**Hand-over: brass telescope for a sail-training fleet**

I visited the fleet's purchasing officer. They want a traditional hand-held brass telescope, pulled out for use, that cadets can work with on deck. The fleet's shop will sell the same instrument. Volume is 200 a year.

What they need:

- An upright view, magnified 12 to 20 times and at least 18 m wide at 1 km.
- For dusk, a disc of light at least 2 mm across at the eye, with the eye at least 10 mm clear of the instrument.
- Sharp focus from 10 m to the horizon.
- Closed, it must fit their existing racks: 500 mm long, 75 mm clear diameter.
- No more than 1.7 kg.
- It should pull out and push in with 5 to 20 N all the way, and stay where it is put, even pointed straight up.
- Against low sun and spray, a shield that can reach at least 80 mm ahead of the front glass.
- Both ends must close against dust, with nothing to drop overboard. The front glass must be wiped without tools; the other glass must be reachable with hand tools.
- A grip that is not cold, wet metal.
- Salt air and spray, but no dunking and no waterproof rating.
- It must survive a 200 N pull against the end of its travel, and a 50 N sideways knock on the eye end while the body is held and it stands up to 75 mm open.

The fleet will pay about €900, so parts and labour should stay under €450.

Our maker is a small instrument workshop with lathes and a mill. There is no budget for dies or moulds, and the fitters have no time to adjust each instrument's friction by hand.

---

**Decisions**

**1. An upright view that is wide enough**

A catalogue achromat of 40 mm diameter and 500 mm focal length suits the price. The simplest upright telescope adds one hollow eye lens. At 16 power it would be 469 mm long, but with the eye 10 mm back it shows only 36 / (16 × (469 + 16 × 10)) = 0.0036, or 3.6 m at 1 km. The brief asks for 18 m.

So two 75 mm relay lenses turn the image upright and enlarge it about 1.6 times. The eyepiece has lenses of 75 and 40 mm, 56 mm apart, which act as 75 × 40 / (115 − 56) = 51 mm. The power is 500 × 1.6 / 51 = 16. The 36 mm front opening gives a disc of 36 / 16 = 2.25 mm. A 14 mm field stop gives 14 / (40 × 16) = 0.022, or 22 m at 1 km.

**2. An 870 mm telescope in a 500 mm rack**

Focused on the horizon, these optics need about 870 mm. Focusing at 10 m needs another 500² / 9,500 = 26 mm. One draw would therefore travel 396 mm even if the closed instrument filled the rack. With 60 mm of guide its tube is 456 mm long, and only about 445 mm is free behind the front glass.

Two draws of 240 mm travel each solve this. The horizon is sharp with the large draw fully out and the small one 189 mm out. The remaining 51 mm focuses down to 500 × 551 / 51 = 5,400 mm.

**3. Draws that run straight**

The draws are 42 and 30 mm tubes. Each runs in a brass collar two diameters long, 84 and 60 mm, with 0.1 mm of play. A collar of one diameter would nearly double the load that the overhanging tube puts on its ends. The large collar screws into the neck and reaches forward into the barrel, so most of its length costs no closed length.

**4. Threads without heavy tubes**

The draws must unscrew for cleaning, but a 0.6 mm wall cannot carry a thread. Walls of 1.6 mm would add about 0.5 kg and break the mass limit. So the tubes stay plain, and short threaded bushes and a nipple are soldered into their ends. The bushes keep 1.3 mm of brass behind their threads.

**5. Friction that needs no adjusting**

A split collar with a pinch screw would have to be set on every instrument. Instead, slots free four tabs, 0.6 mm thick, in each collar. Two pads of 0.5 mm wool felt sit on their tips. The draw squeezes the felt by 0.1 mm and springs the tabs out by 0.22 mm, so machined sizes set the force.

I estimate 27.5 N of pressure on the large draw and 24 N on the small. At a felt friction of 0.44 that is a pull of about 12 and 10.6 N, against hanging weights of 6.6 and 3.6 N.

**6. A body that is warm to hold**

A brass barrel of 0.8 mm wall would weigh about 290 g and use up most of the mass in hand. A mahogany barrel weighs about 125 g. Its wall is 6.25 mm, or 4.75 mm at the stepped ends. Brass fittings go over the steps with epoxy and three screws each. Leather 1 mm thick covers the barrel and the screw heads.

**7. Keeping sun and spray off**

A 62 mm sunshade slides 103 mm on a 58 mm sleeve; both have 0.4 mm walls. Pushed out, its mouth is about 110 mm ahead of the glass. Felt-tipped tabs in its rear ring hold it with about 7 N. The ring stops against the objective cell in front and the barrel's front band behind.

**8. Closing both ends**

Push-on lids are what gets dropped overboard. Each end instead has a captive shutter, moved by a fingernail on a peg. A phosphor bronze tongue presses on it with an estimated 3 to 4 N, so it stays put. The front shutter travels 36.5 mm across the 36 mm opening. It sits in a cap whose slit skirt grips the shade with a pull of about 10 N, so the cap comes off by hand to wipe the glass.

**Making, at 200 a year**

- **Draws, sunshade, sleeve and cap skirt:** drawn C260 tube, faced on the lathe. The skirt is also bored and slit. Bands, rings and threaded ends are separate soldered pieces.
- **Collars, bushes, rings, flange, caps and inner tubes:** turned from C360 bar or thick tube. The collars' bores and threads are cut in one chucking so that they run true; tabs and shutter channels are milled.
- **Lens cells:** turned from ductile C260, with a thin lip rolled over the glass. One cell design serves all four small lenses.
- **Shutters and spring plates:** laser-cut from 0.8 mm brass and 0.6 mm phosphor bronze.
- **Barrel:** turned and bored along the grain, with screws 14 mm from the ends.
- **Leather and felt:** cut flat and glued.
- **Bought:** the achromat, four 20 mm plano-convex lenses, six M1.6 × 2 screws and six 2 × 6 wood screws.

No piece needs a die or a mould.

**Assembly**

1. Solder the objective mount and front ferrule into the sleeve. Glue and screw this and the rear flange to the barrel, then wrap the leather.
2. Solder the bead and ring to the sunshade, glue in its felt and slide it on.
3. Screw in the objective. It must follow the shade, because its 60.8 mm rim is the shade's front stop.
4. Solder the stop ring and bush to the large draw. Slide on its collar and screw that into the neck.
5. Solder the small draw's ends. Screw in the erector, slide on the small collar and screw that into the large draw.
6. Slip in the eyepiece and trap it with the eyecup, whose shutter, peg and spring plate are already in.
7. Fit the front shutter, peg and spring plate in the finished cap, and push the cap on.

In each group, soldering and finishing come before felt, glass and shutters. The small lenses are rolled into their cells, and the cells and stops fitted, before the erector and eyepiece go in.

**Check against the brief**

- **Rack:** met. 441 mm closed, including the front peg; 66.5 mm at the widest.
- **Mass:** met, at about 1.5 kg.
- **Power and view:** met by calculation, 16 times and 22 m at 1 km.
- **Light and eye clearance:** 2.25 mm, met by calculation; about 13 mm of clearance, to be tested.
- **Focus:** 5.4 m to the horizon by calculation; to be tested.
- **Sliding force:** missed in part. With both draws hanging level, the large collar's ends bear about 45 N in all. The last of that stroke then takes about 12 + 0.15 × 45 = 19 N. Pushing the large draw in while the telescope points straight up also takes about 12 + 6.6 = 19 N. The large collar's tabs and felt are 11 mm wide for this reason: at 14 mm they would press with 27.5 × 14 / 11 = 35 N, which gives a pull of 15 N and about 22 N in both cases. The price is that bedded-in felt holds only about 8 N against the 6.6 N weight. Felt with a friction above (20 − 6.8) / 27.5 = 0.48 would still take more than 20 N, and at 0.6 the level stroke would end at 27.5 × 0.6 + 6.8 = 23 N, so the pull must be tested on a first instrument. At 45°, with both draws out, bearing friction and weight together still make it 12 + 0.71 × (6.8 + 6.6) = 21.5 N, while bedded-in felt lets the draw pull out with only 8 − 6.6 = 1.4 N when the telescope points straight up. More grip worsens the first and less grip the second, so before release the fleet must be asked whether 5 to 20 N has to hold at steep angles.
- **Staying put upright:** met by calculation; to be tested with worn felt.
- **Shield:** met, about 110 mm.
- **Dust closures:** missed in part. The shutters are captive, but the cap is a loose piece while the front glass is wiped, and can be dropped. Before release a short cord must tie it to the shade's bead, with fixings that fit the 4 mm the rack leaves all round. How it is fixed to the cap, whose skirt must stay free to spring, and where its slack lies with the cap on still have to be worked out; the model lacks this cord. Dust-tightness to be tested.
- **Cleaning:** met. The front glass wipes with the cap off. Removing the objective takes a pin spanner. The eyecup unscrews by hand to free the eyepiece, and the small collar to bring out the small draw, from which the erector unscrews; the lens cells then unscrew from both.
- **Grip:** met, with 229 mm of leather.
- **Salt and spray:** to be tested. Wax protects the slides, but the other brass can tarnish and nothing is sealed.
- **200 N pull:** to be tested. The eye cap's solder sees about 200 / 194 = 1 MPa, and the flange's 1.2 mm disc about 30 MPa.
- **50 N knock:** to be tested. It acts 131 mm behind the flange and puts about 90 MPa in that disc.
- **Cost:** not costed. Catalogue lenses, stock tube and the shared lens cell serve it, but parts and labour must be priced against the €450 before the design is released.

Trade-offs I accept, except where marked open:

- Felt that beds in by 0.1 mm loses about a third of its grip. This one stays open until the fleet answers on steep angles.
- The draws bear brass on brass and need wax.
- A dry front shutter, fully open, can bind if its outer end is pushed well askew; pushed by its peg it closes.
- The spring-plate screws hold by only four turns.
- The bead and stop ring have no shoulder to locate them for soldering.
- Turning the inner tubes from hollow bar wastes brass.

design.py (build123d, millimetres) builds the pieces and their assembly, and ends with product, the parts list, where each made piece names the folder of its shop programs. Its other words: bodies: what moves as one, the first standing still; joins: how the copies of a body hold; joints: a tree, each at 0 in the pose drawn; stops: copies that meet at the end of a range; order: each copy with the way it comes from, and how far; show: about six seconds of the product at work; stands: false if it is held, hung or bolted down; comes_out: pulls right out; in_place: wound, tied or threaded where it sits; yearly: how many are made in a year; spec: the ratings, loads, sizes and flows of such a product.

FILE: design.py
"""Two-draw brass spyglass with a sliding sunshade and a dust shutter at each end.

Each piece is built on the optical axis, z, which runs from the objective to the eye.
"""
from math import atan, degrees, pi, radians, sqrt

from build123d import *


# Places along the axis, from the cap's face
BEAD_AT, RING_AT, FLANGE_AT, NECK_END = 24, 150, 384, 415
CELL_AT = 12
SHADE_AT = 6.5
DRAW_OUT, SHUTTER_OUT = 76, 34
DRAW_TRAVEL, FOCUS = 240, 189  # each draw; the small draw with the horizon in focus

# Fits and threads
SEAM, TUBE_SEAM, SLIP, LOOSE, LENS_PLAY = 0.1, 0.2, 0.3, 0.4, 0.1  # play on the diameter or width
DRAW_PLAY, SHADE_PLAY, SHUTTER_PLAY = 0.1, 0.2, 0.15  # waxed slides; collars and cap are bored to suit each lot of tube
PITCH, THREAD_L, RUN_OUT = 0.5, 6, 1  # fine optical threads
PIN_D, PIN_DEPTH, PINS = 1.5, 1.1, 2  # blind holes for a pin spanner
RELIEF_W, RELIEF, LEAD, STEP_LEAD, EDGE = 1.1, 0.8, 0.35, 0.3, 0.2
MOUNT_M, RETAINER_M, NECK_M, LARGE_M, SMALL_M, LENS_M = 55, 41, 44, 38, 26, 21

# Cap and shutters
CAP_D, CAP_T, OPENING, MOULDING_D, MOULDING_H, MOULDING_R = 66, 3.5, 36, 39.5, 0.4, 1
REED_H, CAP_REEDS, SHADE_REEDS = 0.2, 3, 2
SKIRT_D, SKIRT_BORE, SKIRT_L = 64, 62.3, BEAD_AT - CAP_T
GRIP_D, GRIP_L, PAD_ANGLE, PAD_R = 61.75, 3, 14, 3  # pads beside the slits close under the shade's size
FINGER_BORE, RAMP_L = 63.2, 1.5
SLITS, SLIT_W, SLIT_L, SLIT_ANGLE = 4, 0.6, 15, 33
SPIGOT_L, CAP_RECESS, EYE_RECESS = 2.5, 60.5, 27.8
SHUTTER_W, SHUTTER_T, SHUTTER_R, SHUTTER_DROOP = 39, 0.8, 1.5, 8
CHANNEL_H = 0.9
NOSE, LAP, HORNS = 2.5, 0.5, 25.5  # a closed shutter's reach: its nose past the peg and past the opening, its horns past the axis
PEG_D, PEG_H, PEG_R, NOTCH_W = 2, 4, 0.4, 2.5
SHANK_D, RIVET_D, RIVET_TAIL = 1.4, 2.3, 0.35
PLATE_T, TONGUE_L, TONGUE_W, TONGUE_CUT, TONGUE_WEB, TONGUE_R, TONGUE_ANGLE = 0.6, 10, 4, 0.6, 1.3, 6, 3
PAN_M, PAN_L, PAN_HEAD, PAN_H, PAN_HOLE = 1.6, 2, 3.2, 1.3, 1.8  # ISO 7045 screws hold the spring plates
PAN_PITCH, TAPPED, DRILLED = 0.35, 2, 2.6
CAP_SCREWS, EYE_SCREWS = GridLocations(28, 45, 2, 2).locations, GridLocations(0, 22, 1, 2).locations

# Sunshade
SHADE_D, SHADE_L = 62, RING_AT - SHADE_AT
BEAD_D, BEAD_W, RING_D, RING_W = 66.5, 2.5, 64.5, 3.5
RING_SPIGOT, RING_LAP, SLEEVE_D, THIN_WALL = 20, 6, 58, 0.4

# Friction of shade and draws. An H-shaped cut in each side of a collar frees two tabs, with one small liner of hard wool felt on their tips.
# The tube squeezes the liner by SQUEEZE and springs the tabs out by TAB_LIFT; both are drawn free
FELT_T, FELT_L, SQUEEZE, TAB_LIFT, TAB_T, TAB_SPAN, TAB_CUT = 0.5, 6, 0.1, 0.22, 0.6, 21, 1.5
LARGE_TAB_W, SMALL_TAB_W, SHADE_TAB_W = 11, 9, 5  # the four tabs press with 27.5, 24 and 16 N in all, for pulls of about 12, 10 and 7 N
SMALL_TAB_AT, SHADE_TAB_AT = 12, 8

# Objective: a cemented achromat of 500 mm focal length
GLASS_D, CLEAR_D, CROWN_T, FLINT_T, GLASS_R = 40, 38, 3.5, 4.5, (337, -187, -557)
NOSE_D, RETAINER_L, WEB_T, CELL_RIM, CELL_BORE = 43, 4, 1.2, 3, 52.5
SPANNER_W, SPANNER_H, MOUNT_L, MOUNT_LIP = 1.5, 1, 7, 1
CELL_PIN_R = 28
NOSE_L = RETAINER_L + CROWN_T + FLINT_T
MOUNT_AT = CELL_AT + NOSE_L + CELL_RIM
BAND_AT = RING_AT + RING_W
SLEEVE_L = BAND_AT - MOUNT_AT - MOUNT_LIP
SHADE_TRAVEL = RING_AT - RING_SPIGOT - MOUNT_AT

# Barrel
BARREL_D, LEATHER_T, BAND_D, BAND_W, FLANGE_D, FLANGE_T, NECK_D = 59.5, 1, 63, 1.5, 63, 1.2, 46
NECK_R = 3
BARREL_BORE, STEP_D, STEP_L, FERRULE_SPIGOT, FERRULE_BORE, LEATHER_GAP = 47, 56.5, 18, 14, 55.6, 0.2
SCREW_D, SCREW_L, SCREW_HEAD, SCREW_HOLE, PILOT_D, SCREW_IN, SCREWS = 2, 6, 4, 2.2, 1.4, 14, 3
BARREL_AT = BAND_AT + BAND_W
BARREL_L, NECK_L = FLANGE_AT - BARREL_AT, NECK_END - FLANGE_AT

# Draws
LARGE_D, LARGE_RIM_D, LARGE_RIM_W, SMALL_RIM_D, SMALL_RIM_W, RIM_R = 42, 48, 1.5, 46.5, 2.5, 0.4
SMALL_D, DRAW_WALL, COLLAR_L, LOCATE_D, LOCATE_PLAY = 30, 0.6, 30, 44.4, 0.06
OVERLAP = 2  # each collar guides its draw over so many diameters
LOCATE_L, LAND_W, LAND_GAP, UNDERCUT_W, STOP_RING_D, STOP_RING_L = 5, 1.2, 3, 2, 43.3, 4
LARGE_BUSH_L, SMALL_BUSH_L, BUSH_LIP, NIPPLE_LAP, NIPPLE_BORE = 11, 8, 1, 6, 26.6  # soldered ends carry the draws' threads
COLLAR_PIN_R, VENT_R, VENTS = 22.5, 17, 4
LARGE_RIM_AT, SMALL_RIM_AT = OVERLAP * LARGE_D - LARGE_RIM_W, OVERLAP * SMALL_D - SMALL_RIM_W
GUIDE_L, NIPPLE_L = LARGE_RIM_AT - COLLAR_L, THREAD_L + RUN_OUT
WAIST_AT, LOCATE_AT = GUIDE_L + THREAD_L + RUN_OUT, LARGE_RIM_AT - LOCATE_L
LARGE_TAB_AT = (WAIST_AT + LOCATE_AT) / 2
LAND_AT = SMALL_RIM_AT - THREAD_L - LAND_GAP - LAND_W
LARGE_L = STOP_RING_L + DRAW_TRAVEL + OVERLAP * LARGE_D  # both over their soldered ends
SMALL_L = DRAW_TRAVEL + OVERLAP * SMALL_D + THREAD_L

# Erector (two lenses of 75 mm, 1.6x) and Huygens eyepiece (75 and 40 mm): 16x in all, exit pupil 2.25 mm
LENS_D, LENS_CLEAR, LENS_T, RELAY_R, EYE_R = 20, 18.5, 2, 38.8, 20.7
LIP_D, LIP_BORE, LIP_T, LIP_L, LIP_UPRIGHT, HEAD_D, HEAD_L, CELL_THREAD = 21, 19, 0.4, 1, 0.5, 23.5, 3.5, 4
INNER_D, SEAT_D, LEDGE_D, LEDGE_W, INNER_RIM_W = 22.6, LENS_M - PITCH, 18, 2, 1.5
ERECTOR_L, ERECTOR_RIM_D, EYEPIECE_L, EYEPIECE_RIM_D, EYEPIECE_LAND = 110, 32.5, 53, 29.3, 4
GLARE_D, GLARE_DEPTH, FIELD_D, FIELD_DEPTH, STOP_L, STOP_WALL = 6.5, 26.5, 14, 15, 3, 0.8

# Eyecup
EYECUP_D, EYECUP_L, EYE_CAP_D, EYE_CAP_T, EYE_CAP_R = 31.6, 16.5, 35, 4.5, 2
EYECUP_BORE, EYE_HOLE, DISH_D, DISH_H = 28.4, 9, 28, 2.4
EYE_SHUTTER_W, EYE_HORNS, EYE_TONGUE_TIP, EYE_PEG_H = 14, 7, 5, 1.8  # the peg lies flush with the dish when open


def boss(d, start, length, mode=Mode.ADD):
    with Locations((0, 0, start + length / 2)):
        Cylinder(d / 2, abs(length), mode=mode)


def bore(d, start, length):
    boss(d, start, length, Mode.SUBTRACT)


def taper(d, end_d, start, length):
    """A conical bore."""
    with Locations((0, 0, start + length / 2)):
        Cone(d / 2, end_d / 2, length, mode=Mode.SUBTRACT)


def corner(body, d, z):
    """The circular edge of diameter d at z."""
    return [e for e in body.edges().filter_by(GeomType.CIRCLE) if abs(2 * e.radius - d) + abs(e.arc_center.Z - z) < 1e-4]


def reeds(d, start, width, count):
    """A rim of shallow beads."""
    roots = [(d / 2 - REED_H, start + width * k / count) for k in range(count + 1)]
    with BuildSketch(Plane.XZ) as section:
        with BuildLine():
            for a, b in zip(roots, roots[1:]):
                SagittaArc(a, b, -REED_H)
            Polyline(roots[-1], (0, start + width), (0, start), roots[0])
        make_face()
    revolve(section.sketch, Axis.Z)


def male_thread(body, d, shoulder, length):
    """A threaded spigot with its relief and lead; a negative length points to the objective."""
    relief = RELIEF_W if length > 0 else -RELIEF_W
    boss(d - RELIEF, shoulder, relief)
    boss(d, shoulder + relief, length - relief)
    chamfer(corner(body, d, shoulder + length), LEAD)


def socket(d, mouth, length):
    """A female thread for a spigot of that length, with its bored core."""
    run_out = RUN_OUT if length > 0 else -RUN_OUT
    bore(d, mouth, length + run_out)
    bore(d - PITCH, mouth, length + 2 * run_out)


def tab_bore(tube_d):
    return tube_d + 2 * (FELT_T - SQUEEZE - TAB_LIFT)


def waist(tube_d):
    """A collar's diameter over its tabs."""
    return tab_bore(tube_d) + 2 * TAB_T


def sliding_bore(body, d, length):
    bore(d, 0, length)
    chamfer(corner(body, d, 0) + corner(body, d, length), EDGE)


def tabs(tube_d, middle, width):
    """A relief in the bore, and an H-shaped cut through each side of it."""
    bore(tab_bore(tube_d), middle - width / 2 - TAB_CUT / 2, width + TAB_CUT)
    with BuildSketch(Plane.YZ) as cut:
        with Locations((0, middle)):
            Rectangle(TAB_CUT, width + TAB_CUT)
            with GridLocations(0, width + TAB_CUT, 1, 2):
                SlotOverall(TAB_SPAN, TAB_CUT)
    extrude(cut.sketch, tube_d, both=True, mode=Mode.SUBTRACT)


def screw_places(z):
    """Round the barrel, each with its z pointing outward."""
    return [Rot(0, 0, 360 * k / SCREWS) * Pos(BARREL_D / 2, 0, z) * Rot(0, 90, 0) for k in range(SCREWS)]


def face_places(z, radius, count):
    return [Pos(0, 0, z) * place for place in PolarLocations(radius, count)]


def cell_pin_places():
    return [place * Rot(180, 0, 0) for place in face_places(NOSE_L, CELL_PIN_R, PINS)]


def collar_pin_places():
    return face_places(LARGE_RIM_AT + LARGE_RIM_W, COLLAR_PIN_R, PINS)


def vent_places():
    return face_places(SMALL_RIM_AT + SMALL_RIM_W, VENT_R, VENTS)


def peg_x(opening):
    """Where the peg of a closed shutter stands, with room for a fingernail behind it."""
    return NOSE - LAP - opening / 2


def stroke(opening):
    """How far a shutter slides until its nose is clear of the opening."""
    return opening + LAP


def notch_x(opening):
    """The centre of the notch that stops the peg of an open shutter."""
    return peg_x(opening) + stroke(opening) + (PEG_D - NOTCH_W) / 2


def channel(opening, width, horns, back, screws):
    """The shutter's way out through the side, the notch for its peg and the tapped holes for its plate."""
    with BuildSketch(Plane.XY.offset(back - CHANNEL_H)) as way:
        with Locations((-horns, 0)):
            RectangleRounded(CAP_D, width + SHUTTER_PLAY, SHUTTER_R, align=(Align.MIN, Align.CENTER))
    extrude(way.sketch, CHANNEL_H + SPIGOT_L, mode=Mode.SUBTRACT)
    with BuildSketch() as notch:
        SlotCenterPoint((notch_x(opening) / 2, 0), (notch_x(opening), 0), NOTCH_W)
    extrude(notch.sketch, back, mode=Mode.SUBTRACT)
    with Locations(screws):
        bore(PAN_M, back, -TAPPED)
        bore(PAN_M - PAN_PITCH, back, -DRILLED)


def shutter(opening, width, horns, outside):
    """Drawn closed, its end flush with the outside. Open, its horns lie beside the opening and keep it square in the channel."""
    with BuildPart() as body:
        with BuildSketch() as blank:
            with Locations((-horns, 0)):
                Rectangle(outside, width, align=(Align.MIN, Align.CENTER))
            Circle(outside / 2, mode=Mode.INTERSECT)
            with Locations((-stroke(opening), 0)):
                Circle(opening / 2, mode=Mode.SUBTRACT)
            fillet(blank.vertices(), SHUTTER_R)
        extrude(amount=SHUTTER_T)
        with Locations((peg_x(opening), 0, SHUTTER_T)):
            CounterSinkHole((SHANK_D + SEAM) / 2, RIVET_D / 2, counter_sink_angle=90)
    return body.part


def tongue_root(opening, tip):
    return opening / 2 + TONGUE_WEB + TONGUE_CUT + TONGUE_W / 2, tip - TONGUE_L


def spring_plate(opening, recess, tip, screws, bent):
    """Screwed over a shutter's channel; its tongue, drawn free, presses on the shutter with 3 to 4 N."""
    x, y = tongue_root(opening, tip)
    with BuildPart() as body:
        boss(recess - LOOSE, 0, PLATE_T)
        bore(opening + 1, 0, PLATE_T)
        with Locations(screws):
            Hole(PAN_HOLE / 2)
        with BuildSketch(Plane((x, y + TONGUE_L / 2, 0))):
            Rectangle(TONGUE_W + 2 * TONGUE_CUT, TONGUE_L + 2 * TONGUE_CUT)
            with Locations((0, -TONGUE_CUT / 2)):
                Rectangle(TONGUE_W, TONGUE_L + TONGUE_CUT, mode=Mode.SUBTRACT)
        extrude(amount=PLATE_T, mode=Mode.SUBTRACT)
        if bent:
            with Locations((x, y + TONGUE_L / 2)):
                Box(TONGUE_W, TONGUE_L + 2 * TONGUE_CUT, 2 * PLATE_T, mode=Mode.SUBTRACT)
            with BuildLine(mode=Mode.PRIVATE) as spine:
                half_bend = TONGUE_R * radians(TONGUE_ANGLE) / 2
                Line((y - TONGUE_CUT, 0), (y - half_bend, 0))
                bend = CenterArc((y - half_bend, -TONGUE_R), TONGUE_R, 90, -TONGUE_ANGLE)
                PolarLine(bend @ 1, TONGUE_L - half_bend, -TONGUE_ANGLE)
            with BuildSketch(Plane.XZ.offset(TONGUE_CUT - y)):
                with Locations((x, PLATE_T / 2)):
                    Rectangle(TONGUE_W, PLATE_T)
            sweep(path=Plane.YZ.offset(x) * spine.wire())
    return body.part


def peg(height, riveted):
    """Knob and stop of a shutter; its tail is riveted flush into a countersink."""
    sink = (RIVET_D - SHANK_D) / 2
    with BuildPart() as body:
        boss(PEG_D, 0, -height)
        fillet(corner(body, PEG_D, -height), PEG_R)
        boss(SHANK_D, 0, SHUTTER_T if riveted else SHUTTER_T + RIVET_TAIL)
        if riveted:
            with Locations((0, 0, SHUTTER_T - sink / 2)):
                Cone(SHANK_D / 2, RIVET_D / 2, sink)
    return body.part


def tube(d, wall, length):
    with BuildPart() as body:
        boss(d, 0, length)
        bore(d - 2 * wall, 0, length)
    return body.part


def spigot(draw_d):
    """The diameter that is soldered into a draw's end."""
    return draw_d - 2 * DRAW_WALL - TUBE_SEAM


def bush(draw_d, thread_d, length):
    """Soldered into a draw up to its lip, with 1.3 mm of wall behind its thread. z = 0 at its mouth."""
    with BuildPart() as body:
        boss(draw_d - TUBE_SEAM, 0, BUSH_LIP)
        boss(spigot(draw_d), 0, length)
        chamfer(corner(body, draw_d - TUBE_SEAM, 0), EDGE)
        bore(thread_d - PITCH, 0, length)
        bore(thread_d, 0, THREAD_L + RUN_OUT)
    return body.part


def wrap(inside_d, thickness, width, length):
    """A strip laid round the axis, from +x."""
    with BuildPart() as body:
        with BuildSketch(Plane.XZ):
            with Locations((inside_d / 2, 0)):
                Rectangle(thickness, width, align=Align.MIN)
        revolve(axis=Axis.Z, revolution_arc=degrees(2 * length / (inside_d + thickness)))
    return body.part


def liner(tube_d, width):
    """Felt, drawn at its free thickness."""
    return wrap(tube_d - 2 * SQUEEZE, FELT_T, width, FELT_L)


def liner_places(tube_d, middle, width):
    """Across the tips of each pair of tabs."""
    return [Pos(0, 0, middle - width / 2) * Rot(0, 0, side - degrees(FELT_L / tube_d)) for side in (0, 180)]


def sag(radius, d):
    return radius * (1 - sqrt(1 - (d / 2 / radius) ** 2))


def element(edge, front, back):
    """One glass of the achromat; a positive radius bulges to the front."""
    r = GLASS_D / 2
    with BuildPart() as body:
        with BuildSketch(Plane.XZ):
            with BuildLine():
                first = TangentArc((0, -sag(front, GLASS_D)), (r, 0), tangent=(1, 0))
                second = TangentArc((0, edge - sag(back, GLASS_D)), (r, edge), tangent=(1, 0))
                Line(first @ 0, second @ 0)
                Line(first @ 1, second @ 1)
            make_face()
        revolve(axis=Axis.Z)
    return body.part


def plano_convex(radius):
    """z = 0 on the circle where the dome meets a cell's seat."""
    apex = -sag(radius, LENS_CLEAR)
    with BuildPart() as body:
        with BuildSketch(Plane.XZ):
            with BuildLine():
                dome = TangentArc((0, apex), (LENS_D / 2, apex + sag(radius, LENS_D)), tangent=(1, 0))
                Polyline(dome @ 1, (LENS_D / 2, LENS_T), (0, LENS_T), dome @ 0)
            make_face()
        revolve(axis=Axis.Z)
    return body.part


def diaphragm(hole):
    with BuildPart() as body:
        boss(SEAT_D - SEAM, 0, STOP_L)
        chamfer(corner(body, SEAT_D - SEAM, 0), EDGE / 2)
        bore(hole, 0, STOP_WALL)
        bore(SEAT_D - SEAM - 2 * STOP_WALL, STOP_WALL, STOP_L)
    return body.part


def cell_sockets(length, ledge_at):
    """The bore of an inner tube: a ledge for its stop, and a thread at each end for the lens cells."""
    bore(LEDGE_D, 0, length)
    bore(SEAT_D, 0, ledge_at)
    bore(SEAT_D, ledge_at + LEDGE_W, length)
    socket(LENS_M, 0, CELL_THREAD)
    socket(LENS_M, length, -CELL_THREAD)


def make_cap_face(milled=True):
    with BuildPart() as body:
        reeds(CAP_D, 0, CAP_T, CAP_REEDS)
        boss(SKIRT_BORE - SEAM, CAP_T, SPIGOT_L)
        bore(OPENING, 0, CAP_T)
        bore(CAP_RECESS, CAP_T, SPIGOT_L)
        bore(MOULDING_D, 0, MOULDING_H)
        fillet(corner(body, OPENING, MOULDING_H), MOULDING_R)
        if milled:
            channel(OPENING, SHUTTER_W, HORNS, CAP_T, CAP_SCREWS)
    return body.part


def make_cap_skirt(milled=True):
    """The corners of its fingers spring out on the shade and hold with about 10 N; the bore at their roots steadies its mouth."""
    with BuildPart() as body:
        boss(SKIRT_D, 0, SKIRT_L)
        bore(GRIP_D, 0, SKIRT_L)
        bore(SKIRT_BORE, 0, SKIRT_L - GRIP_L)
        bore(FINGER_BORE, SKIRT_L - SLIT_L + RAMP_L, SLIT_L - RAMP_L - GRIP_L)
        taper(SKIRT_BORE, FINGER_BORE, SKIRT_L - SLIT_L, RAMP_L)
        taper(GRIP_D, FINGER_BORE + SEAM, SKIRT_L - RAMP_L, RAMP_L)
        if milled:
            with BuildSketch(Plane.XY.offset(SKIRT_L)):
                with BuildLine(mode=Mode.PRIVATE):
                    between_pads = CenterArc((0, 0), FINGER_BORE / 2 - PAD_R, PAD_ANGLE / 2, 360 / SLITS - PAD_ANGLE)
                with PolarLocations(0, SLITS):
                    SlotArc(between_pads, 2 * PAD_R)
            extrude(amount=-GRIP_L, mode=Mode.SUBTRACT)
            with Locations((0, 0, SKIRT_L - SLIT_L / 2)), PolarLocations(SKIRT_D / 2, SLITS):
                Box(SLIT_L, SLIT_W, SLIT_L, mode=Mode.SUBTRACT)
    return body.part


def make_front_shutter():
    return shutter(OPENING, SHUTTER_W, HORNS, CAP_D)


def make_front_spring_plate(bent=True):
    return spring_plate(OPENING, CAP_RECESS, 0, CAP_SCREWS, bent)


def make_peg(riveted=True):
    return peg(PEG_H, riveted)


def make_plate_screw():
    with BuildPart() as body:
        boss(PAN_HEAD, 0, PAN_H)
        fillet(corner(body, PAN_HEAD, PAN_H), PAN_H / 2)
        boss(PAN_M, 0, -PAN_L)
    return body.part


def make_sunshade():
    with BuildPart() as body:
        add(tube(SHADE_D, THIN_WALL, SHADE_L))
        chamfer(corner(body, SHADE_D, 0), EDGE)
    return body.part


def make_shade_bead():
    with BuildPart() as body:
        reeds(BEAD_D, 0, BEAD_W, SHADE_REEDS)
        bore(SHADE_D + TUBE_SEAM, 0, BEAD_W)
    return body.part


def make_shade_ring():
    """Soldered in next to its rim; its tabs stand clear of the shade."""
    lap_d = SHADE_D - 2 * THIN_WALL - TUBE_SEAM
    with BuildPart() as body:
        boss(waist(SLEEVE_D), 0, RING_SPIGOT)
        boss(lap_d, RING_SPIGOT, -RING_LAP)
        chamfer(corner(body, lap_d, RING_SPIGOT - RING_LAP), LEAD)
        reeds(RING_D, RING_SPIGOT, RING_W, SHADE_REEDS)
        sliding_bore(body, SLEEVE_D + SHADE_PLAY, RING_SPIGOT + RING_W)
        tabs(SLEEVE_D, SHADE_TAB_AT, SHADE_TAB_W)
    return body.part


def make_shade_liner():
    return liner(SLEEVE_D, SHADE_TAB_W)


def make_front_sleeve():
    return tube(SLEEVE_D, THIN_WALL, SLEEVE_L)

def make_objective_mount():
    with BuildPart() as body:
        boss(SLEEVE_D - TUBE_SEAM, 0, MOUNT_LIP)
        boss(SLEEVE_D - 2 * THIN_WALL - TUBE_SEAM, 0, MOUNT_L)
        bore(MOUNT_M, 0, MOUNT_L)
        chamfer(corner(body, SLEEVE_D - TUBE_SEAM, 0), LEAD)
    return body.part

def make_objective_cell():
    """Closes the front of the tube. Its rim guides and stops the shade."""
    rim_d = SHADE_D - 2 * THIN_WALL - LOOSE
    with BuildPart() as body:
        boss(NOSE_D, 0, NOSE_L)
        boss(rim_d, NOSE_L, CELL_RIM)
        chamfer(corner(body, NOSE_D, 0) + corner(body, rim_d, NOSE_L), EDGE)
        male_thread(body, MOUNT_M, NOSE_L + CELL_RIM, THREAD_L)
        bore(RETAINER_M, 0, RETAINER_L + RUN_OUT)
        bore(RETAINER_M - PITCH, 0, RETAINER_L + 2 * RUN_OUT)
        bore(GLASS_D + LENS_PLAY, 0, NOSE_L)
        bore(CLEAR_D, NOSE_L, WEB_T)
        bore(CELL_BORE, NOSE_L + WEB_T, CELL_RIM + THREAD_L)
        with Locations(cell_pin_places()):
            Hole(PIN_D / 2, PIN_DEPTH)
    return body.part


def make_lens_retainer():
    with BuildPart() as body:
        boss(RETAINER_M, 0, RETAINER_L)
        chamfer(corner(body, RETAINER_M, RETAINER_L), LEAD)
        bore(CLEAR_D, 0, RETAINER_L)
        Box(NOSE_D, SPANNER_W, 2 * SPANNER_H, mode=Mode.SUBTRACT)
    return body.part


def make_crown_lens():
    return element(CROWN_T, *GLASS_R[:2])


def make_flint_lens():
    return element(FLINT_T, *GLASS_R[1:])


def make_front_ferrule():
    """Joins the sleeve to the barrel; its band is the shade's rear stop. z = 0 at the barrel's end."""
    with BuildPart() as body:
        boss(SLEEVE_D - 2 * THIN_WALL - TUBE_SEAM, -BAND_W, -FERRULE_SPIGOT)
        boss(BAND_D, 0, -BAND_W)
        boss(BARREL_D, 0, STEP_L)
        chamfer(corner(body, BAND_D, 0) + corner(body, BAND_D, -BAND_W), EDGE)
        bore(FERRULE_BORE, 0, -BAND_W - FERRULE_SPIGOT)
        bore(STEP_D + SLIP, 0, STEP_L)
        with Locations(*screw_places(SCREW_IN)):
            CounterSinkHole(SCREW_HOLE / 2, SCREW_HEAD / 2, SCREW_L, 90)
    return body.part


def make_barrel():
    with BuildPart() as body:
        boss(STEP_D, 0, BARREL_L)
        chamfer(body.edges().filter_by(GeomType.CIRCLE), LEAD)
        boss(BARREL_D, STEP_L, BARREL_L - 2 * STEP_L)
        bore(BARREL_BORE, 0, BARREL_L)
        with Locations(*screw_places(SCREW_IN), *screw_places(BARREL_L - SCREW_IN)):
            Hole(PILOT_D / 2, 2 * SCREW_L)
    return body.part


def make_leather_cover():
    # Glued on with a butt seam underneath, without stitches
    return wrap(BARREL_D, LEATHER_T, BARREL_L, pi * (BARREL_D + LEATHER_T) - LEATHER_GAP)


def make_rear_flange():
    """Caps the barrel and carries the neck. z = 0 at the barrel's end."""
    with BuildPart() as body:
        boss(BARREL_D, 0, -STEP_L)
        boss(FLANGE_D, 0, FLANGE_T)
        boss(NECK_D, 0, NECK_L)
        fillet(corner(body, FLANGE_D, FLANGE_T), RIM_R)
        fillet(corner(body, NECK_D, FLANGE_T), NECK_R)
        bore(STEP_D + SLIP, 0, -STEP_L)
        bore(NECK_M, 0, NECK_L)
        bore(LOCATE_D, NECK_L, THREAD_L - COLLAR_L)
        chamfer(corner(body, LOCATE_D, NECK_L), EDGE)
        with Locations(*screw_places(-SCREW_IN)):
            CounterSinkHole(SCREW_HOLE / 2, SCREW_HEAD / 2, SCREW_L, 90)
    return body.part


def make_wood_screw():
    r, head = SCREW_D / 2, SCREW_HEAD / 2
    with BuildPart() as body:
        with BuildSketch(Plane.XZ):
            Polygon((0, 0), (0, -SCREW_L), (0.1, -SCREW_L), (r, 1.2 * SCREW_D - SCREW_L), (r, r - head), (head, 0), align=None)
        revolve(axis=Axis.Z)
    return body.part


def make_large_collar():
    """Located next to its knurled rim and threaded at the neck's root; it runs on into the barrel as a long guide for the draw."""
    with BuildPart() as body:
        boss(STOP_RING_D, 0, GUIDE_L)
        boss(NECK_M, GUIDE_L, THREAD_L + RUN_OUT)
        boss(waist(LARGE_D), WAIST_AT, LOCATE_AT - WAIST_AT)
        boss(LOCATE_D - LOCATE_PLAY, LOCATE_AT, LOCATE_L)
        boss(LARGE_RIM_D, LARGE_RIM_AT, LARGE_RIM_W)
        chamfer(corner(body, NECK_M, GUIDE_L) + corner(body, LOCATE_D - LOCATE_PLAY, LOCATE_AT), STEP_LEAD)
        fillet(corner(body, LARGE_RIM_D, LARGE_RIM_AT) + corner(body, LARGE_RIM_D, LARGE_RIM_AT + LARGE_RIM_W), RIM_R)
        sliding_bore(body, LARGE_D + DRAW_PLAY, LARGE_RIM_AT + LARGE_RIM_W)
        tabs(LARGE_D, LARGE_TAB_AT, LARGE_TAB_W)
        with Locations(collar_pin_places()):
            Hole(PIN_D / 2, PIN_DEPTH)
    return body.part


def make_large_liner():
    return liner(LARGE_D, LARGE_TAB_W)


def make_large_draw():
    return tube(LARGE_D, DRAW_WALL, LARGE_L - BUSH_LIP)


def make_large_bush():
    return bush(LARGE_D, LARGE_M, LARGE_BUSH_L)


def make_stop_ring():
    return tube(STOP_RING_D, (STOP_RING_D - LARGE_D - TUBE_SEAM) / 2, STOP_RING_L)


def make_small_collar():
    """Knurled on its rim; a land ahead of its thread leads it square into the large draw's bush.

    The draws breathe through the pinholes in its rim, which face away from the weather; the narrow gap round the land keeps grit from the glass.
    """
    with BuildPart() as body:
        boss(waist(SMALL_D), 0, SMALL_RIM_AT)
        boss(LARGE_M - PITCH - SLIP, LAND_AT, LAND_W)
        boss(LARGE_M, SMALL_RIM_AT - THREAD_L, THREAD_L - UNDERCUT_W)
        boss(SMALL_RIM_D, SMALL_RIM_AT, SMALL_RIM_W)
        chamfer(corner(body, LARGE_M, SMALL_RIM_AT - THREAD_L), LEAD)
        fillet(corner(body, SMALL_RIM_D, SMALL_RIM_AT) + corner(body, SMALL_RIM_D, SMALL_RIM_AT + SMALL_RIM_W), RIM_R)
        sliding_bore(body, SMALL_D + DRAW_PLAY, SMALL_RIM_AT + SMALL_RIM_W)
        tabs(SMALL_D, SMALL_TAB_AT, SMALL_TAB_W)
        with Locations(vent_places()):
            Hole(PIN_D / 2, SMALL_RIM_W + THREAD_L)
    return body.part


def make_small_liner():
    return liner(SMALL_D, SMALL_TAB_W)


def make_small_draw():
    return tube(SMALL_D, DRAW_WALL, SMALL_L - BUSH_LIP - NIPPLE_L)


def make_small_bush():
    return bush(SMALL_D, SMALL_M, SMALL_BUSH_L)


def make_eyecup_nipple():
    """Soldered into the small draw; it carries the eyecup's thread and centres the eyepiece. z = 0 at its shoulder."""
    with BuildPart() as body:
        boss(spigot(SMALL_D), 0, -NIPPLE_LAP)
        boss(SMALL_D, 0, NIPPLE_L)
        chamfer(corner(body, spigot(SMALL_D), -NIPPLE_LAP) + corner(body, SMALL_D, NIPPLE_L), LEAD)
        bore(NIPPLE_BORE, -NIPPLE_LAP, NIPPLE_LAP + NIPPLE_L)
    return body.part


def make_erector_tube():
    """Its rim is the small draw's outer stop."""
    with BuildPart() as body:
        boss(INNER_D, 0, ERECTOR_L)
        boss(ERECTOR_RIM_D, 0, INNER_RIM_W)
        male_thread(body, SMALL_M, INNER_RIM_W, THREAD_L)
        cell_sockets(ERECTOR_L, ERECTOR_L - GLARE_DEPTH - LEDGE_W)
    return body.part


def make_eyepiece_tube():
    """Its rim is clamped between the nipple's end and the eyecup."""
    land_d, land_at = NIPPLE_BORE - SLIP, EYEPIECE_L - INNER_RIM_W - EYEPIECE_LAND
    with BuildPart() as body:
        boss(INNER_D, 0, EYEPIECE_L)
        boss(land_d, land_at, EYEPIECE_LAND)
        boss(EYEPIECE_RIM_D, EYEPIECE_L, -INNER_RIM_W)
        chamfer(corner(body, land_d, land_at), LEAD)
        cell_sockets(EYEPIECE_L, FIELD_DEPTH)
    return body.part


def make_lens_cell(rolled=True):
    """Knurled on its head; the lip is rolled over the glass. z = 0 at its shoulder."""
    with BuildPart() as body:
        boss(LIP_D, 0, -HEAD_L if rolled else -HEAD_L - LIP_UPRIGHT)
        boss(HEAD_D, 0, LIP_L - HEAD_L)
        male_thread(body, LENS_M, 0, CELL_THREAD)
        bore(LENS_CLEAR, -HEAD_L, HEAD_L + CELL_THREAD)
        bore(LENS_D + LENS_PLAY, LIP_T - HEAD_L, LENS_T)
        bore(LIP_BORE if rolled else LENS_D + LENS_PLAY, LIP_T - HEAD_L, -LIP_L)
    return body.part


def make_relay_lens():
    return plano_convex(RELAY_R)


def make_eye_lens():
    return plano_convex(EYE_R)


def make_glare_stop():
    return diaphragm(GLARE_D)


def make_field_stop():
    return diaphragm(FIELD_D)


def make_eyecup():
    with BuildPart() as body:
        boss(EYECUP_D, 0, EYECUP_L)
        chamfer(corner(body, EYECUP_D, 0), EDGE)
        bore(EYECUP_BORE, 0, EYECUP_L)
        bore(SMALL_D, 0, THREAD_L + INNER_RIM_W - RUN_OUT)
        bore(SMALL_D - PITCH, 0, THREAD_L + INNER_RIM_W)
        bore(SMALL_D - PITCH, EYECUP_L, -SPIGOT_L - SLIP)
    return body.part


def make_eye_cap(milled=True):
    """The eyecup's dished end. z = 0 at the face toward the eye."""
    with BuildPart() as body:
        boss(EYE_CAP_D, 0, EYE_CAP_T)
        fillet(corner(body, EYE_CAP_D, 0), EYE_CAP_R)
        fillet(corner(body, EYE_CAP_D, EYE_CAP_T), RIM_R)
        boss(SMALL_D - PITCH - SEAM, EYE_CAP_T, SPIGOT_L)
        bore(EYE_RECESS, EYE_CAP_T, SPIGOT_L)
        bore(EYE_HOLE, 0, EYE_CAP_T)
        taper(DISH_D, EYE_HOLE, 0, DISH_H)
        if milled:
            channel(EYE_HOLE, EYE_SHUTTER_W, EYE_HORNS, EYE_CAP_T, EYE_SCREWS)
    return body.part


def make_eye_shutter():
    return shutter(EYE_HOLE, EYE_SHUTTER_W, EYE_HORNS, EYE_CAP_D)


def make_eye_spring_plate(bent=True):
    return spring_plate(EYE_HOLE, EYE_RECESS, EYE_TONGUE_TIP, EYE_SCREWS, bent)


def make_eye_peg(riveted=True):
    return peg(EYE_PEG_H, riveted)


def thread(d, start, length, male=False):
    return {"male": male, "d": d, "pitch": PITCH, "from": [0, 0, start], "to": [0, 0, start + length]}


def cell_threads(length):
    return [thread(LENS_M, 0, CELL_THREAD + RUN_OUT), thread(LENS_M, length, -CELL_THREAD - RUN_OUT)]


THREADS = {
    "Objective mount": [thread(MOUNT_M, MOUNT_L, -MOUNT_L)],
    "Objective cell": [thread(MOUNT_M, NOSE_L + CELL_RIM + THREAD_L, RELIEF_W - THREAD_L, True), thread(RETAINER_M, 0, RETAINER_L + RUN_OUT)],
    "Lens retainer": [thread(RETAINER_M, RETAINER_L, -RETAINER_L, True)],
    "Rear flange": [thread(NECK_M, NECK_L - COLLAR_L + THREAD_L, COLLAR_L - NECK_L - THREAD_L)],
    "Large collar": [thread(NECK_M, GUIDE_L, THREAD_L + RUN_OUT, True)],
    "Large bush": [thread(LARGE_M, 0, THREAD_L + RUN_OUT)],
    "Small collar": [thread(LARGE_M, SMALL_RIM_AT - THREAD_L, THREAD_L - UNDERCUT_W, True)],
    "Small bush": [thread(SMALL_M, 0, THREAD_L + RUN_OUT)],
    "Eyecup nipple": [thread(SMALL_D, NIPPLE_L, -NIPPLE_L, True)],
    "Erector tube": [*cell_threads(ERECTOR_L), thread(SMALL_M, INNER_RIM_W + THREAD_L, RELIEF_W - THREAD_L, True)],
    "Eyepiece tube": cell_threads(EYEPIECE_L),
    "Lens cell": [thread(LENS_M, CELL_THREAD, RELIEF_W - CELL_THREAD, True)],
    "Eyecup": [thread(SMALL_D, 0, THREAD_L + INNER_RIM_W - RUN_OUT)],
}

LEAN = atan((BEAD_D - FLANGE_D) / 2 / (FLANGE_AT - BEAD_AT - BEAD_W))
POSE = Pos(0, 0, BEAD_D / 2 + (BEAD_AT + BEAD_W) * LEAN) * Rot(0, 90 + degrees(LEAN), 0) * Rot(0, 0, 90 - SHUTTER_DROOP)
BACK, FRONT, SIDE = Plane(POSE).z_dir, -Plane(POSE).z_dir, Plane(POSE).x_dir
FLIP, SEAM_DOWN = Rot(180, 0, 0), Rot(0, 0, SHUTTER_DROOP - 90)


def at(place, aside=0):
    return POSE * Pos(aside, 0, place)


if __name__ == "__main__":
    large_end = NECK_END + LARGE_RIM_W + DRAW_OUT
    eyecup_at = large_end + SMALL_RIM_W
    eyecup_end = eyecup_at + EYECUP_L
    small_at = eyecup_at + THREAD_L - SMALL_L
    erector_at = small_at - INNER_RIM_W
    eyepiece_at = small_at + SMALL_L + INNER_RIM_W - EYEPIECE_L
    cells = [at(erector_at), at(erector_at + ERECTOR_L) * FLIP, at(eyepiece_at), at(eyepiece_at + EYEPIECE_L) * FLIP]
    dome_out, dome_in = Pos(0, 0, LIP_T - HEAD_L), Pos(0, 0, LIP_T + LENS_T - HEAD_L) * FLIP
    crown_at = CELL_AT + RETAINER_L + sag(GLASS_R[2], GLASS_D) - sag(GLASS_R[2], CLEAR_D)
    retainer_at = crown_at - RETAINER_L - sag(GLASS_R[0], GLASS_D) + sag(GLASS_R[0], CLEAR_D)
    screws = screw_places(BARREL_AT + SCREW_IN) + screw_places(FLANGE_AT - SCREW_IN)
    plate_screws = [at(CAP_T + PLATE_T) * place for place in CAP_SCREWS] + [at(eyecup_end - PLATE_T) * FLIP * place for place in EYE_SCREWS]
    plate_screw, screw, cell, relay_lens = make_plate_screw(), make_wood_screw(), make_lens_cell(), make_relay_lens()
    shade_liner, large_liner, small_liner = make_shade_liner(), make_large_liner(), make_small_liner()
    assembly = Compound(children=[
        at(BARREL_AT) * make_barrel(),  # Barrel-1
        at(BARREL_AT) * SEAM_DOWN * make_leather_cover(),  # Leather cover-1
        at(BARREL_AT) * make_front_ferrule(),  # Front ferrule-1
        at(FLANGE_AT) * make_rear_flange(),  # Rear flange-1
        *[POSE * place * screw for place in screws],  # Wood screw
        at(MOUNT_AT + MOUNT_LIP) * make_front_sleeve(),  # Front sleeve-1
        at(MOUNT_AT) * make_objective_mount(),  # Objective mount-1
        at(CELL_AT) * make_objective_cell(),  # Objective cell-1
        at(crown_at) * make_crown_lens(),  # Crown lens-1
        at(crown_at + CROWN_T) * make_flint_lens(),  # Flint lens-1
        at(retainer_at) * make_lens_retainer(),  # Lens retainer-1
        at(SHADE_AT) * make_sunshade(),  # Sunshade-1
        at(BEAD_AT) * make_shade_bead(),  # Shade bead-1
        at(RING_AT - RING_SPIGOT) * make_shade_ring(),  # Shade ring-1
        *[at(RING_AT - RING_SPIGOT) * place * shade_liner for place in liner_places(SLEEVE_D, SHADE_TAB_AT, SHADE_TAB_W)],  # Shade liner
        at(0) * make_cap_face(),  # Cap face-1
        at(CAP_T) * Rot(0, 0, SLIT_ANGLE) * make_cap_skirt(),  # Cap skirt-1
        at(CAP_T) * make_front_spring_plate(),  # Front spring plate-1
        at(CAP_T - CHANNEL_H, SHUTTER_OUT) * make_front_shutter(),  # Front shutter-1
        at(CAP_T - CHANNEL_H, SHUTTER_OUT + peg_x(OPENING)) * make_peg(),  # Peg-1
        at(NECK_END - LARGE_RIM_AT) * make_large_collar(),  # Large collar-1
        *[at(NECK_END - LARGE_RIM_AT) * place * large_liner for place in liner_places(LARGE_D, LARGE_TAB_AT, LARGE_TAB_W)],  # Large liner
        at(large_end - LARGE_L) * make_large_draw(),  # Large draw-1
        at(large_end - LARGE_L) * make_stop_ring(),  # Stop ring-1
        at(large_end) * FLIP * make_large_bush(),  # Large bush-1
        at(large_end - SMALL_RIM_AT) * make_small_collar(),  # Small collar-1
        *[at(large_end - SMALL_RIM_AT) * place * small_liner for place in liner_places(SMALL_D, SMALL_TAB_AT, SMALL_TAB_W)],  # Small liner
        at(small_at + BUSH_LIP) * make_small_draw(),  # Small draw-1
        at(small_at) * make_small_bush(),  # Small bush-1
        at(small_at + SMALL_L - NIPPLE_L) * make_eyecup_nipple(),  # Eyecup nipple-1
        at(erector_at) * make_erector_tube(),  # Erector tube-1
        at(erector_at + ERECTOR_L - GLARE_DEPTH) * make_glare_stop(),  # Glare stop-1
        at(eyepiece_at) * make_eyepiece_tube(),  # Eyepiece tube-1
        at(eyepiece_at + FIELD_DEPTH) * FLIP * make_field_stop(),  # Field stop-1
        *[place * cell for place in cells],  # Lens cell
        *[place * dome_in * relay_lens for place in cells[:2]],  # Relay lens
        cells[2] * dome_out * relay_lens,  # Field lens-1
        cells[3] * dome_in * make_eye_lens(),  # Eye lens-1
        at(eyecup_at) * make_eyecup(),  # Eyecup-1
        at(eyecup_end + EYE_CAP_T) * FLIP * make_eye_cap(),  # Eye cap-1
        at(eyecup_end) * FLIP * make_eye_spring_plate(),  # Eye spring plate-1
        at(eyecup_end + CHANNEL_H) * FLIP * make_eye_shutter(),  # Eye shutter-1
        at(eyecup_end + CHANNEL_H, peg_x(EYE_HOLE)) * FLIP * make_eye_peg(),  # Eye peg-1
        *[place * plate_screw for place in plate_screws],  # Plate screw
    ])

BAR, DRAWN = "brass C360", "brass C260"
PATINA, DARK, BRIGHT, BLACK = "#6b5d3f antique brass", "#574f42 antique brass", "brass", "blackened brass"

MADE = {
    ("mahogany", "mahogany"): ["Barrel"],
    ("leather", "#35201f leather"): ["Leather cover"],
    ("felt", "black felt"): ["Shade liner", "Large liner", "Small liner"],
    (BAR, PATINA): ["Cap face", "Shade bead", "Shade ring", "Front ferrule", "Large collar", "Small collar", "Eyecup", "Eye cap"],
    (BAR, BRIGHT): ["Rear flange"],
    (BAR, BLACK): ["Stop ring", "Objective mount", "Objective cell", "Lens retainer", "Erector tube", "Eyepiece tube", "Glare stop", "Field stop"],
    (DRAWN, PATINA): ["Cap skirt", "Sunshade", "Front sleeve", "Front shutter", "Eye shutter", "Peg", "Eye peg"],
    ("phosphor bronze", "bronze"): ["Front spring plate", "Eye spring plate"],
    (DRAWN, DARK): ["Large draw", "Small draw"],
    (DRAWN, BLACK): ["Lens cell"],
    (BAR, DARK): ["Large bush", "Small bush", "Eyecup nipple"],
}
PIECES = {name: {"folder": name.lower().replace(" ", "_"), "material": material, "finish": finish} for (material, finish), names in MADE.items() for name in names}
for name, threads in THREADS.items():
    PIECES[name]["threads"] = threads
for name in "Cap skirt", "Front spring plate", "Eye spring plate":
    PIECES[name]["flexible"] = True  # only their fingers and tongues flex
for name in "Cap skirt", "Sunshade", "Front sleeve", "Large draw", "Small draw":
    PIECES[name]["inside"] = BLACK
PIECES["Barrel"]["inside"] = "black paint"
for name in "Peg", "Eye peg", "Lens cell":
    PIECES[name]["set"] = True
CAP_SCREW_COPIES, EYE_SCREW_COPIES = [f"Plate screw-{k}" for k in (1, 2, 3, 4)], ["Plate screw-5", "Plate screw-6"]


def glass(name, grams):
    return {"bought": name, "material": "glass", "finish": "clear", "grams": grams}


def slide(name, on, axis, span, holds_by, place):
    return {"name": name, "type": "slide", "on": on, "moves": name, "at": at(place).position, "axis": axis, "range": span, "holds_by": holds_by}


def put(copy, way, travel):
    return {"put": [copy], "from": way, "travel": travel}


def lined(name):
    return [{"put": [f"{name}-{k}"], "path": [SIDE * inward, BACK * 60]} for k, inward in ((1, -5), (2, 5))]


def group(name, first, *steps):
    return {"group": name, "steps": [{"put": [first]}, *steps]}


product = {
    "name": "Two-draw brass spyglass",
    "yearly": 200,
    "pieces": {
        **PIECES,
        "Wood screw": {"bought": f"WOOD {SCREW_D}x{SCREW_L}", "finish": "brass"},
        "Plate screw": {"bought": f"ISO7045 M{PAN_M}x{PAN_L}", "finish": "brass"},
        "Crown lens": glass("cemented achromat lens 40 mm, f 500", 15),
        "Flint lens": glass("cemented achromat lens 40 mm, f 500", 20),
        "Relay lens": glass("plano-convex lens 20 mm, f 75", 2),
        "Field lens": glass("plano-convex field lens 20 mm, f 75", 2),
        "Eye lens": glass("plano-convex lens 20 mm, f 40", 2),
    },
    "bodies": {
        "barrel": ["Barrel-1"],
        "shade": ["Sunshade-1", "Shade bead-1", "Shade ring-1", "Shade liner-1", "Shade liner-2"],
        "cap": ["Cap face-1", "Cap skirt-1", "Front spring plate-1", *CAP_SCREW_COPIES],
        "front shutter": ["Front shutter-1", "Peg-1"],
        "large draw": ["Large draw-1", "Stop ring-1", "Large bush-1", "Small collar-1", "Small liner-1", "Small liner-2"],
        "small draw": ["Small draw-1", "Small bush-1", "Eyecup nipple-1", "Erector tube-1", "Glare stop-1", "Eyepiece tube-1", "Field stop-1",
                       *[f"Lens cell-{k}" for k in (1, 2, 3, 4)], "Relay lens-1", "Relay lens-2", "Field lens-1", "Eye lens-1",
                       "Eyecup-1", "Eye cap-1", "Eye spring plate-1", *EYE_SCREW_COPIES],
        "eye shutter": ["Eye shutter-1", "Eye peg-1"],
    },
    "joins": [  # solder: soft solder, before the finish and before any shutter, felt or glass goes in
        ["Front sleeve-1", "Front ferrule-1", "solder"],
        ["Objective mount-1", "Front sleeve-1", "solder"],
        ["Shade bead-1", "Sunshade-1", "solder"],
        ["Shade ring-1", "Sunshade-1", "solder"],
        ["Cap skirt-1", "Cap face-1", "solder"],
        ["Stop ring-1", "Large draw-1", "solder"],
        ["Large bush-1", "Large draw-1", "solder"],
        ["Small bush-1", "Small draw-1", "solder"],
        ["Eyecup nipple-1", "Small draw-1", "solder"],
        ["Eye cap-1", "Eyecup-1", "solder"],
        ["Front ferrule-1", "Barrel-1", "glue"],  # bedded in epoxy as well as screwed
        ["Rear flange-1", "Barrel-1", "glue"],
        *[["Leather cover-1", under, "glue"] for under in ("Barrel-1", "Front ferrule-1", "Rear flange-1")],
        *[[f"Shade liner-{k}", "Shade ring-1", "glue"] for k in (1, 2)],
        *[[f"Large liner-{k}", "Large collar-1", "glue"] for k in (1, 2)],
        *[[f"Small liner-{k}", "Small collar-1", "glue"] for k in (1, 2)],
        ["Glare stop-1", "Erector tube-1", "glue"],
        ["Field stop-1", "Eyepiece tube-1", "glue"],
        ["Peg-1", "Front shutter-1", "stake"],
        ["Eye peg-1", "Eye shutter-1", "stake"],
        # The cells' lips are spun over the glass, not struck
        ["Lens cell-1", "Relay lens-1", "stake"],
        ["Lens cell-2", "Relay lens-2", "stake"],
        ["Lens cell-3", "Field lens-1", "stake"],
        ["Lens cell-4", "Eye lens-1", "stake"],
    ],
    "joints": [  # shade, cap and draws can also be twisted against their friction
        slide("shade", "barrel", FRONT, [0, SHADE_TRAVEL], ["Shade liner-1", "Front sleeve-1"], RING_AT),
        {**slide("cap", "shade", FRONT, [0, BEAD_AT - SHADE_AT], ["Cap skirt-1", "Sunshade-1"], BEAD_AT), "comes_out": True},
        slide("front shutter", "cap", SIDE, [-SHUTTER_OUT, stroke(OPENING) - SHUTTER_OUT], ["Front spring plate-1", "Front shutter-1"], CAP_T),
        slide("large draw", "barrel", BACK, [-DRAW_OUT, DRAW_TRAVEL - DRAW_OUT], ["Large liner-1", "Large draw-1"], NECK_END),
        slide("small draw", "large draw", BACK, [0, DRAW_TRAVEL], ["Small liner-1", "Small draw-1"], NECK_END + DRAW_OUT),
        slide("eye shutter", "small draw", SIDE, [0, stroke(EYE_HOLE)], ["Eye spring plate-1", "Eye shutter-1"], NECK_END + LARGE_RIM_W + DRAW_OUT + SMALL_RIM_W + EYECUP_L),
    ],
    "stops": [
        {"joint": "shade", "at": 0, "between": ["Shade ring-1", "Front ferrule-1"]},
        {"joint": "shade", "at": SHADE_TRAVEL, "between": ["Shade ring-1", "Objective cell-1"]},
        {"joint": "cap", "at": 0, "between": ["Cap skirt-1", "Shade bead-1"]},
        {"joint": "front shutter", "at": stroke(OPENING) - SHUTTER_OUT, "between": ["Peg-1", "Cap face-1"]},
        {"joint": "front shutter", "at": -SHUTTER_OUT, "between": ["Front shutter-1", "Cap face-1"]},
        {"joint": "large draw", "at": -DRAW_OUT, "between": ["Small collar-1", "Large collar-1"]},
        {"joint": "large draw", "at": DRAW_TRAVEL - DRAW_OUT, "between": ["Stop ring-1", "Large collar-1"]},
        {"joint": "small draw", "at": 0, "between": ["Eyecup-1", "Small collar-1"]},
        {"joint": "small draw", "at": DRAW_TRAVEL, "between": ["Erector tube-1", "Small collar-1"]},
        {"joint": "eye shutter", "at": 0, "between": ["Eye shutter-1", "Eye cap-1"]},
        {"joint": "eye shutter", "at": stroke(EYE_HOLE), "between": ["Eye peg-1", "Eye cap-1"]},
    ],
    "order": [
        {"put": ["Barrel-1"]},
        group("sleeve", "Front sleeve-1", put("Objective mount-1", FRONT, 20), put("Front ferrule-1", BACK, 30)),
        put("@sleeve", FRONT, 30),
        put("Rear flange-1", BACK, 30),
        *[{"put": [f"Wood screw-{k}", f"Wood screw-{k + SCREWS}"], "from": Plane(POSE * place).z_dir, "travel": 15} for k, place in enumerate(screw_places(0), 1)],
        {"put": ["Leather cover-1"], "in_place": "wound"},  # a flat hide wrapped once round
        # A slip of shim leads each tube over its liners
        group("shade", "Sunshade-1", put("Shade bead-1", FRONT, 30), put("Shade ring-1", BACK, 30), *lined("Shade liner")),
        put("@shade", FRONT, 150),
        group("objective", "Objective cell-1", {"put": ["Crown lens-1", "Flint lens-1"], "from": FRONT, "travel": 25}, put("Lens retainer-1", FRONT, 15)),
        put("@objective", FRONT, 40),
        group("large collar", "Large collar-1", *lined("Large liner")),
        group("large draw", "Large draw-1", put("Stop ring-1", FRONT, 15), put("Large bush-1", BACK, 20), put("@large collar", BACK, 180)),
        put("@large draw", BACK, 280),
        *[group(f"cell {k}", lens, put(f"Lens cell-{k}", way, 15))
          for k, (lens, way) in enumerate([("Relay lens-1", BACK), ("Relay lens-2", FRONT), ("Field lens-1", BACK), ("Eye lens-1", FRONT)], 1)],
        group("erector", "Erector tube-1", put("Glare stop-1", BACK, 30), put("@cell 1", FRONT, 15), put("@cell 2", BACK, 15)),
        group("small collar", "Small collar-1", *lined("Small liner")),
        group("small draw", "Small draw-1", put("Small bush-1", FRONT, 15), put("Eyecup nipple-1", BACK, 15),
              put("@erector", FRONT, 130), put("@small collar", BACK, 80)),
        put("@small draw", BACK, 320),
        group("eyepiece", "Eyepiece tube-1", put("Field stop-1", FRONT, 30), put("@cell 3", FRONT, 15), put("@cell 4", BACK, 15)),
        put("@eyepiece", BACK, 70),
        group("eyecup", "Eye cap-1", put("Eyecup-1", FRONT, 15), put("Eye shutter-1", SIDE, 30), put("Eye peg-1", BACK, 15),
              put("Eye spring plate-1", FRONT, 25), {"put": EYE_SCREW_COPIES, "from": FRONT, "travel": 25}),
        put("@eyecup", BACK, 25),
        group("cap", "Cap face-1", put("Cap skirt-1", BACK, 15), put("Front shutter-1", SIDE, 30), put("Peg-1", FRONT, 15),
              put("Front spring plate-1", BACK, 30), {"put": CAP_SCREW_COPIES, "from": BACK, "travel": 30}),
        put("@cap", FRONT, 30),
    ],
    "show": [
        {"move": {"front shutter": -SHUTTER_OUT, "large draw": -DRAW_OUT}, "seconds": 1},
        {"move": {"front shutter": stroke(OPENING) - SHUTTER_OUT, "eye shutter": stroke(EYE_HOLE)}, "seconds": 1},
        {"move": {"shade": SHADE_TRAVEL}, "seconds": 1},
        {"move": {"large draw": DRAW_TRAVEL - DRAW_OUT, "small draw": DRAW_TRAVEL}, "seconds": 2},
        {"move": {"small draw": FOCUS}, "seconds": 1},
    ],
    "stands": False,  # held in the hands; laid down, it can roll
    "spec": {"size": [517, None, 66], "grams": 1500,
             "loads": [{"joint": "large draw", "newtons": 200},  # a hard pull against the stop; short of it, the draw slides
                       {"on": "Eyecup-1", "newtons": 50, "way": [0, 0, -1]}]},
}
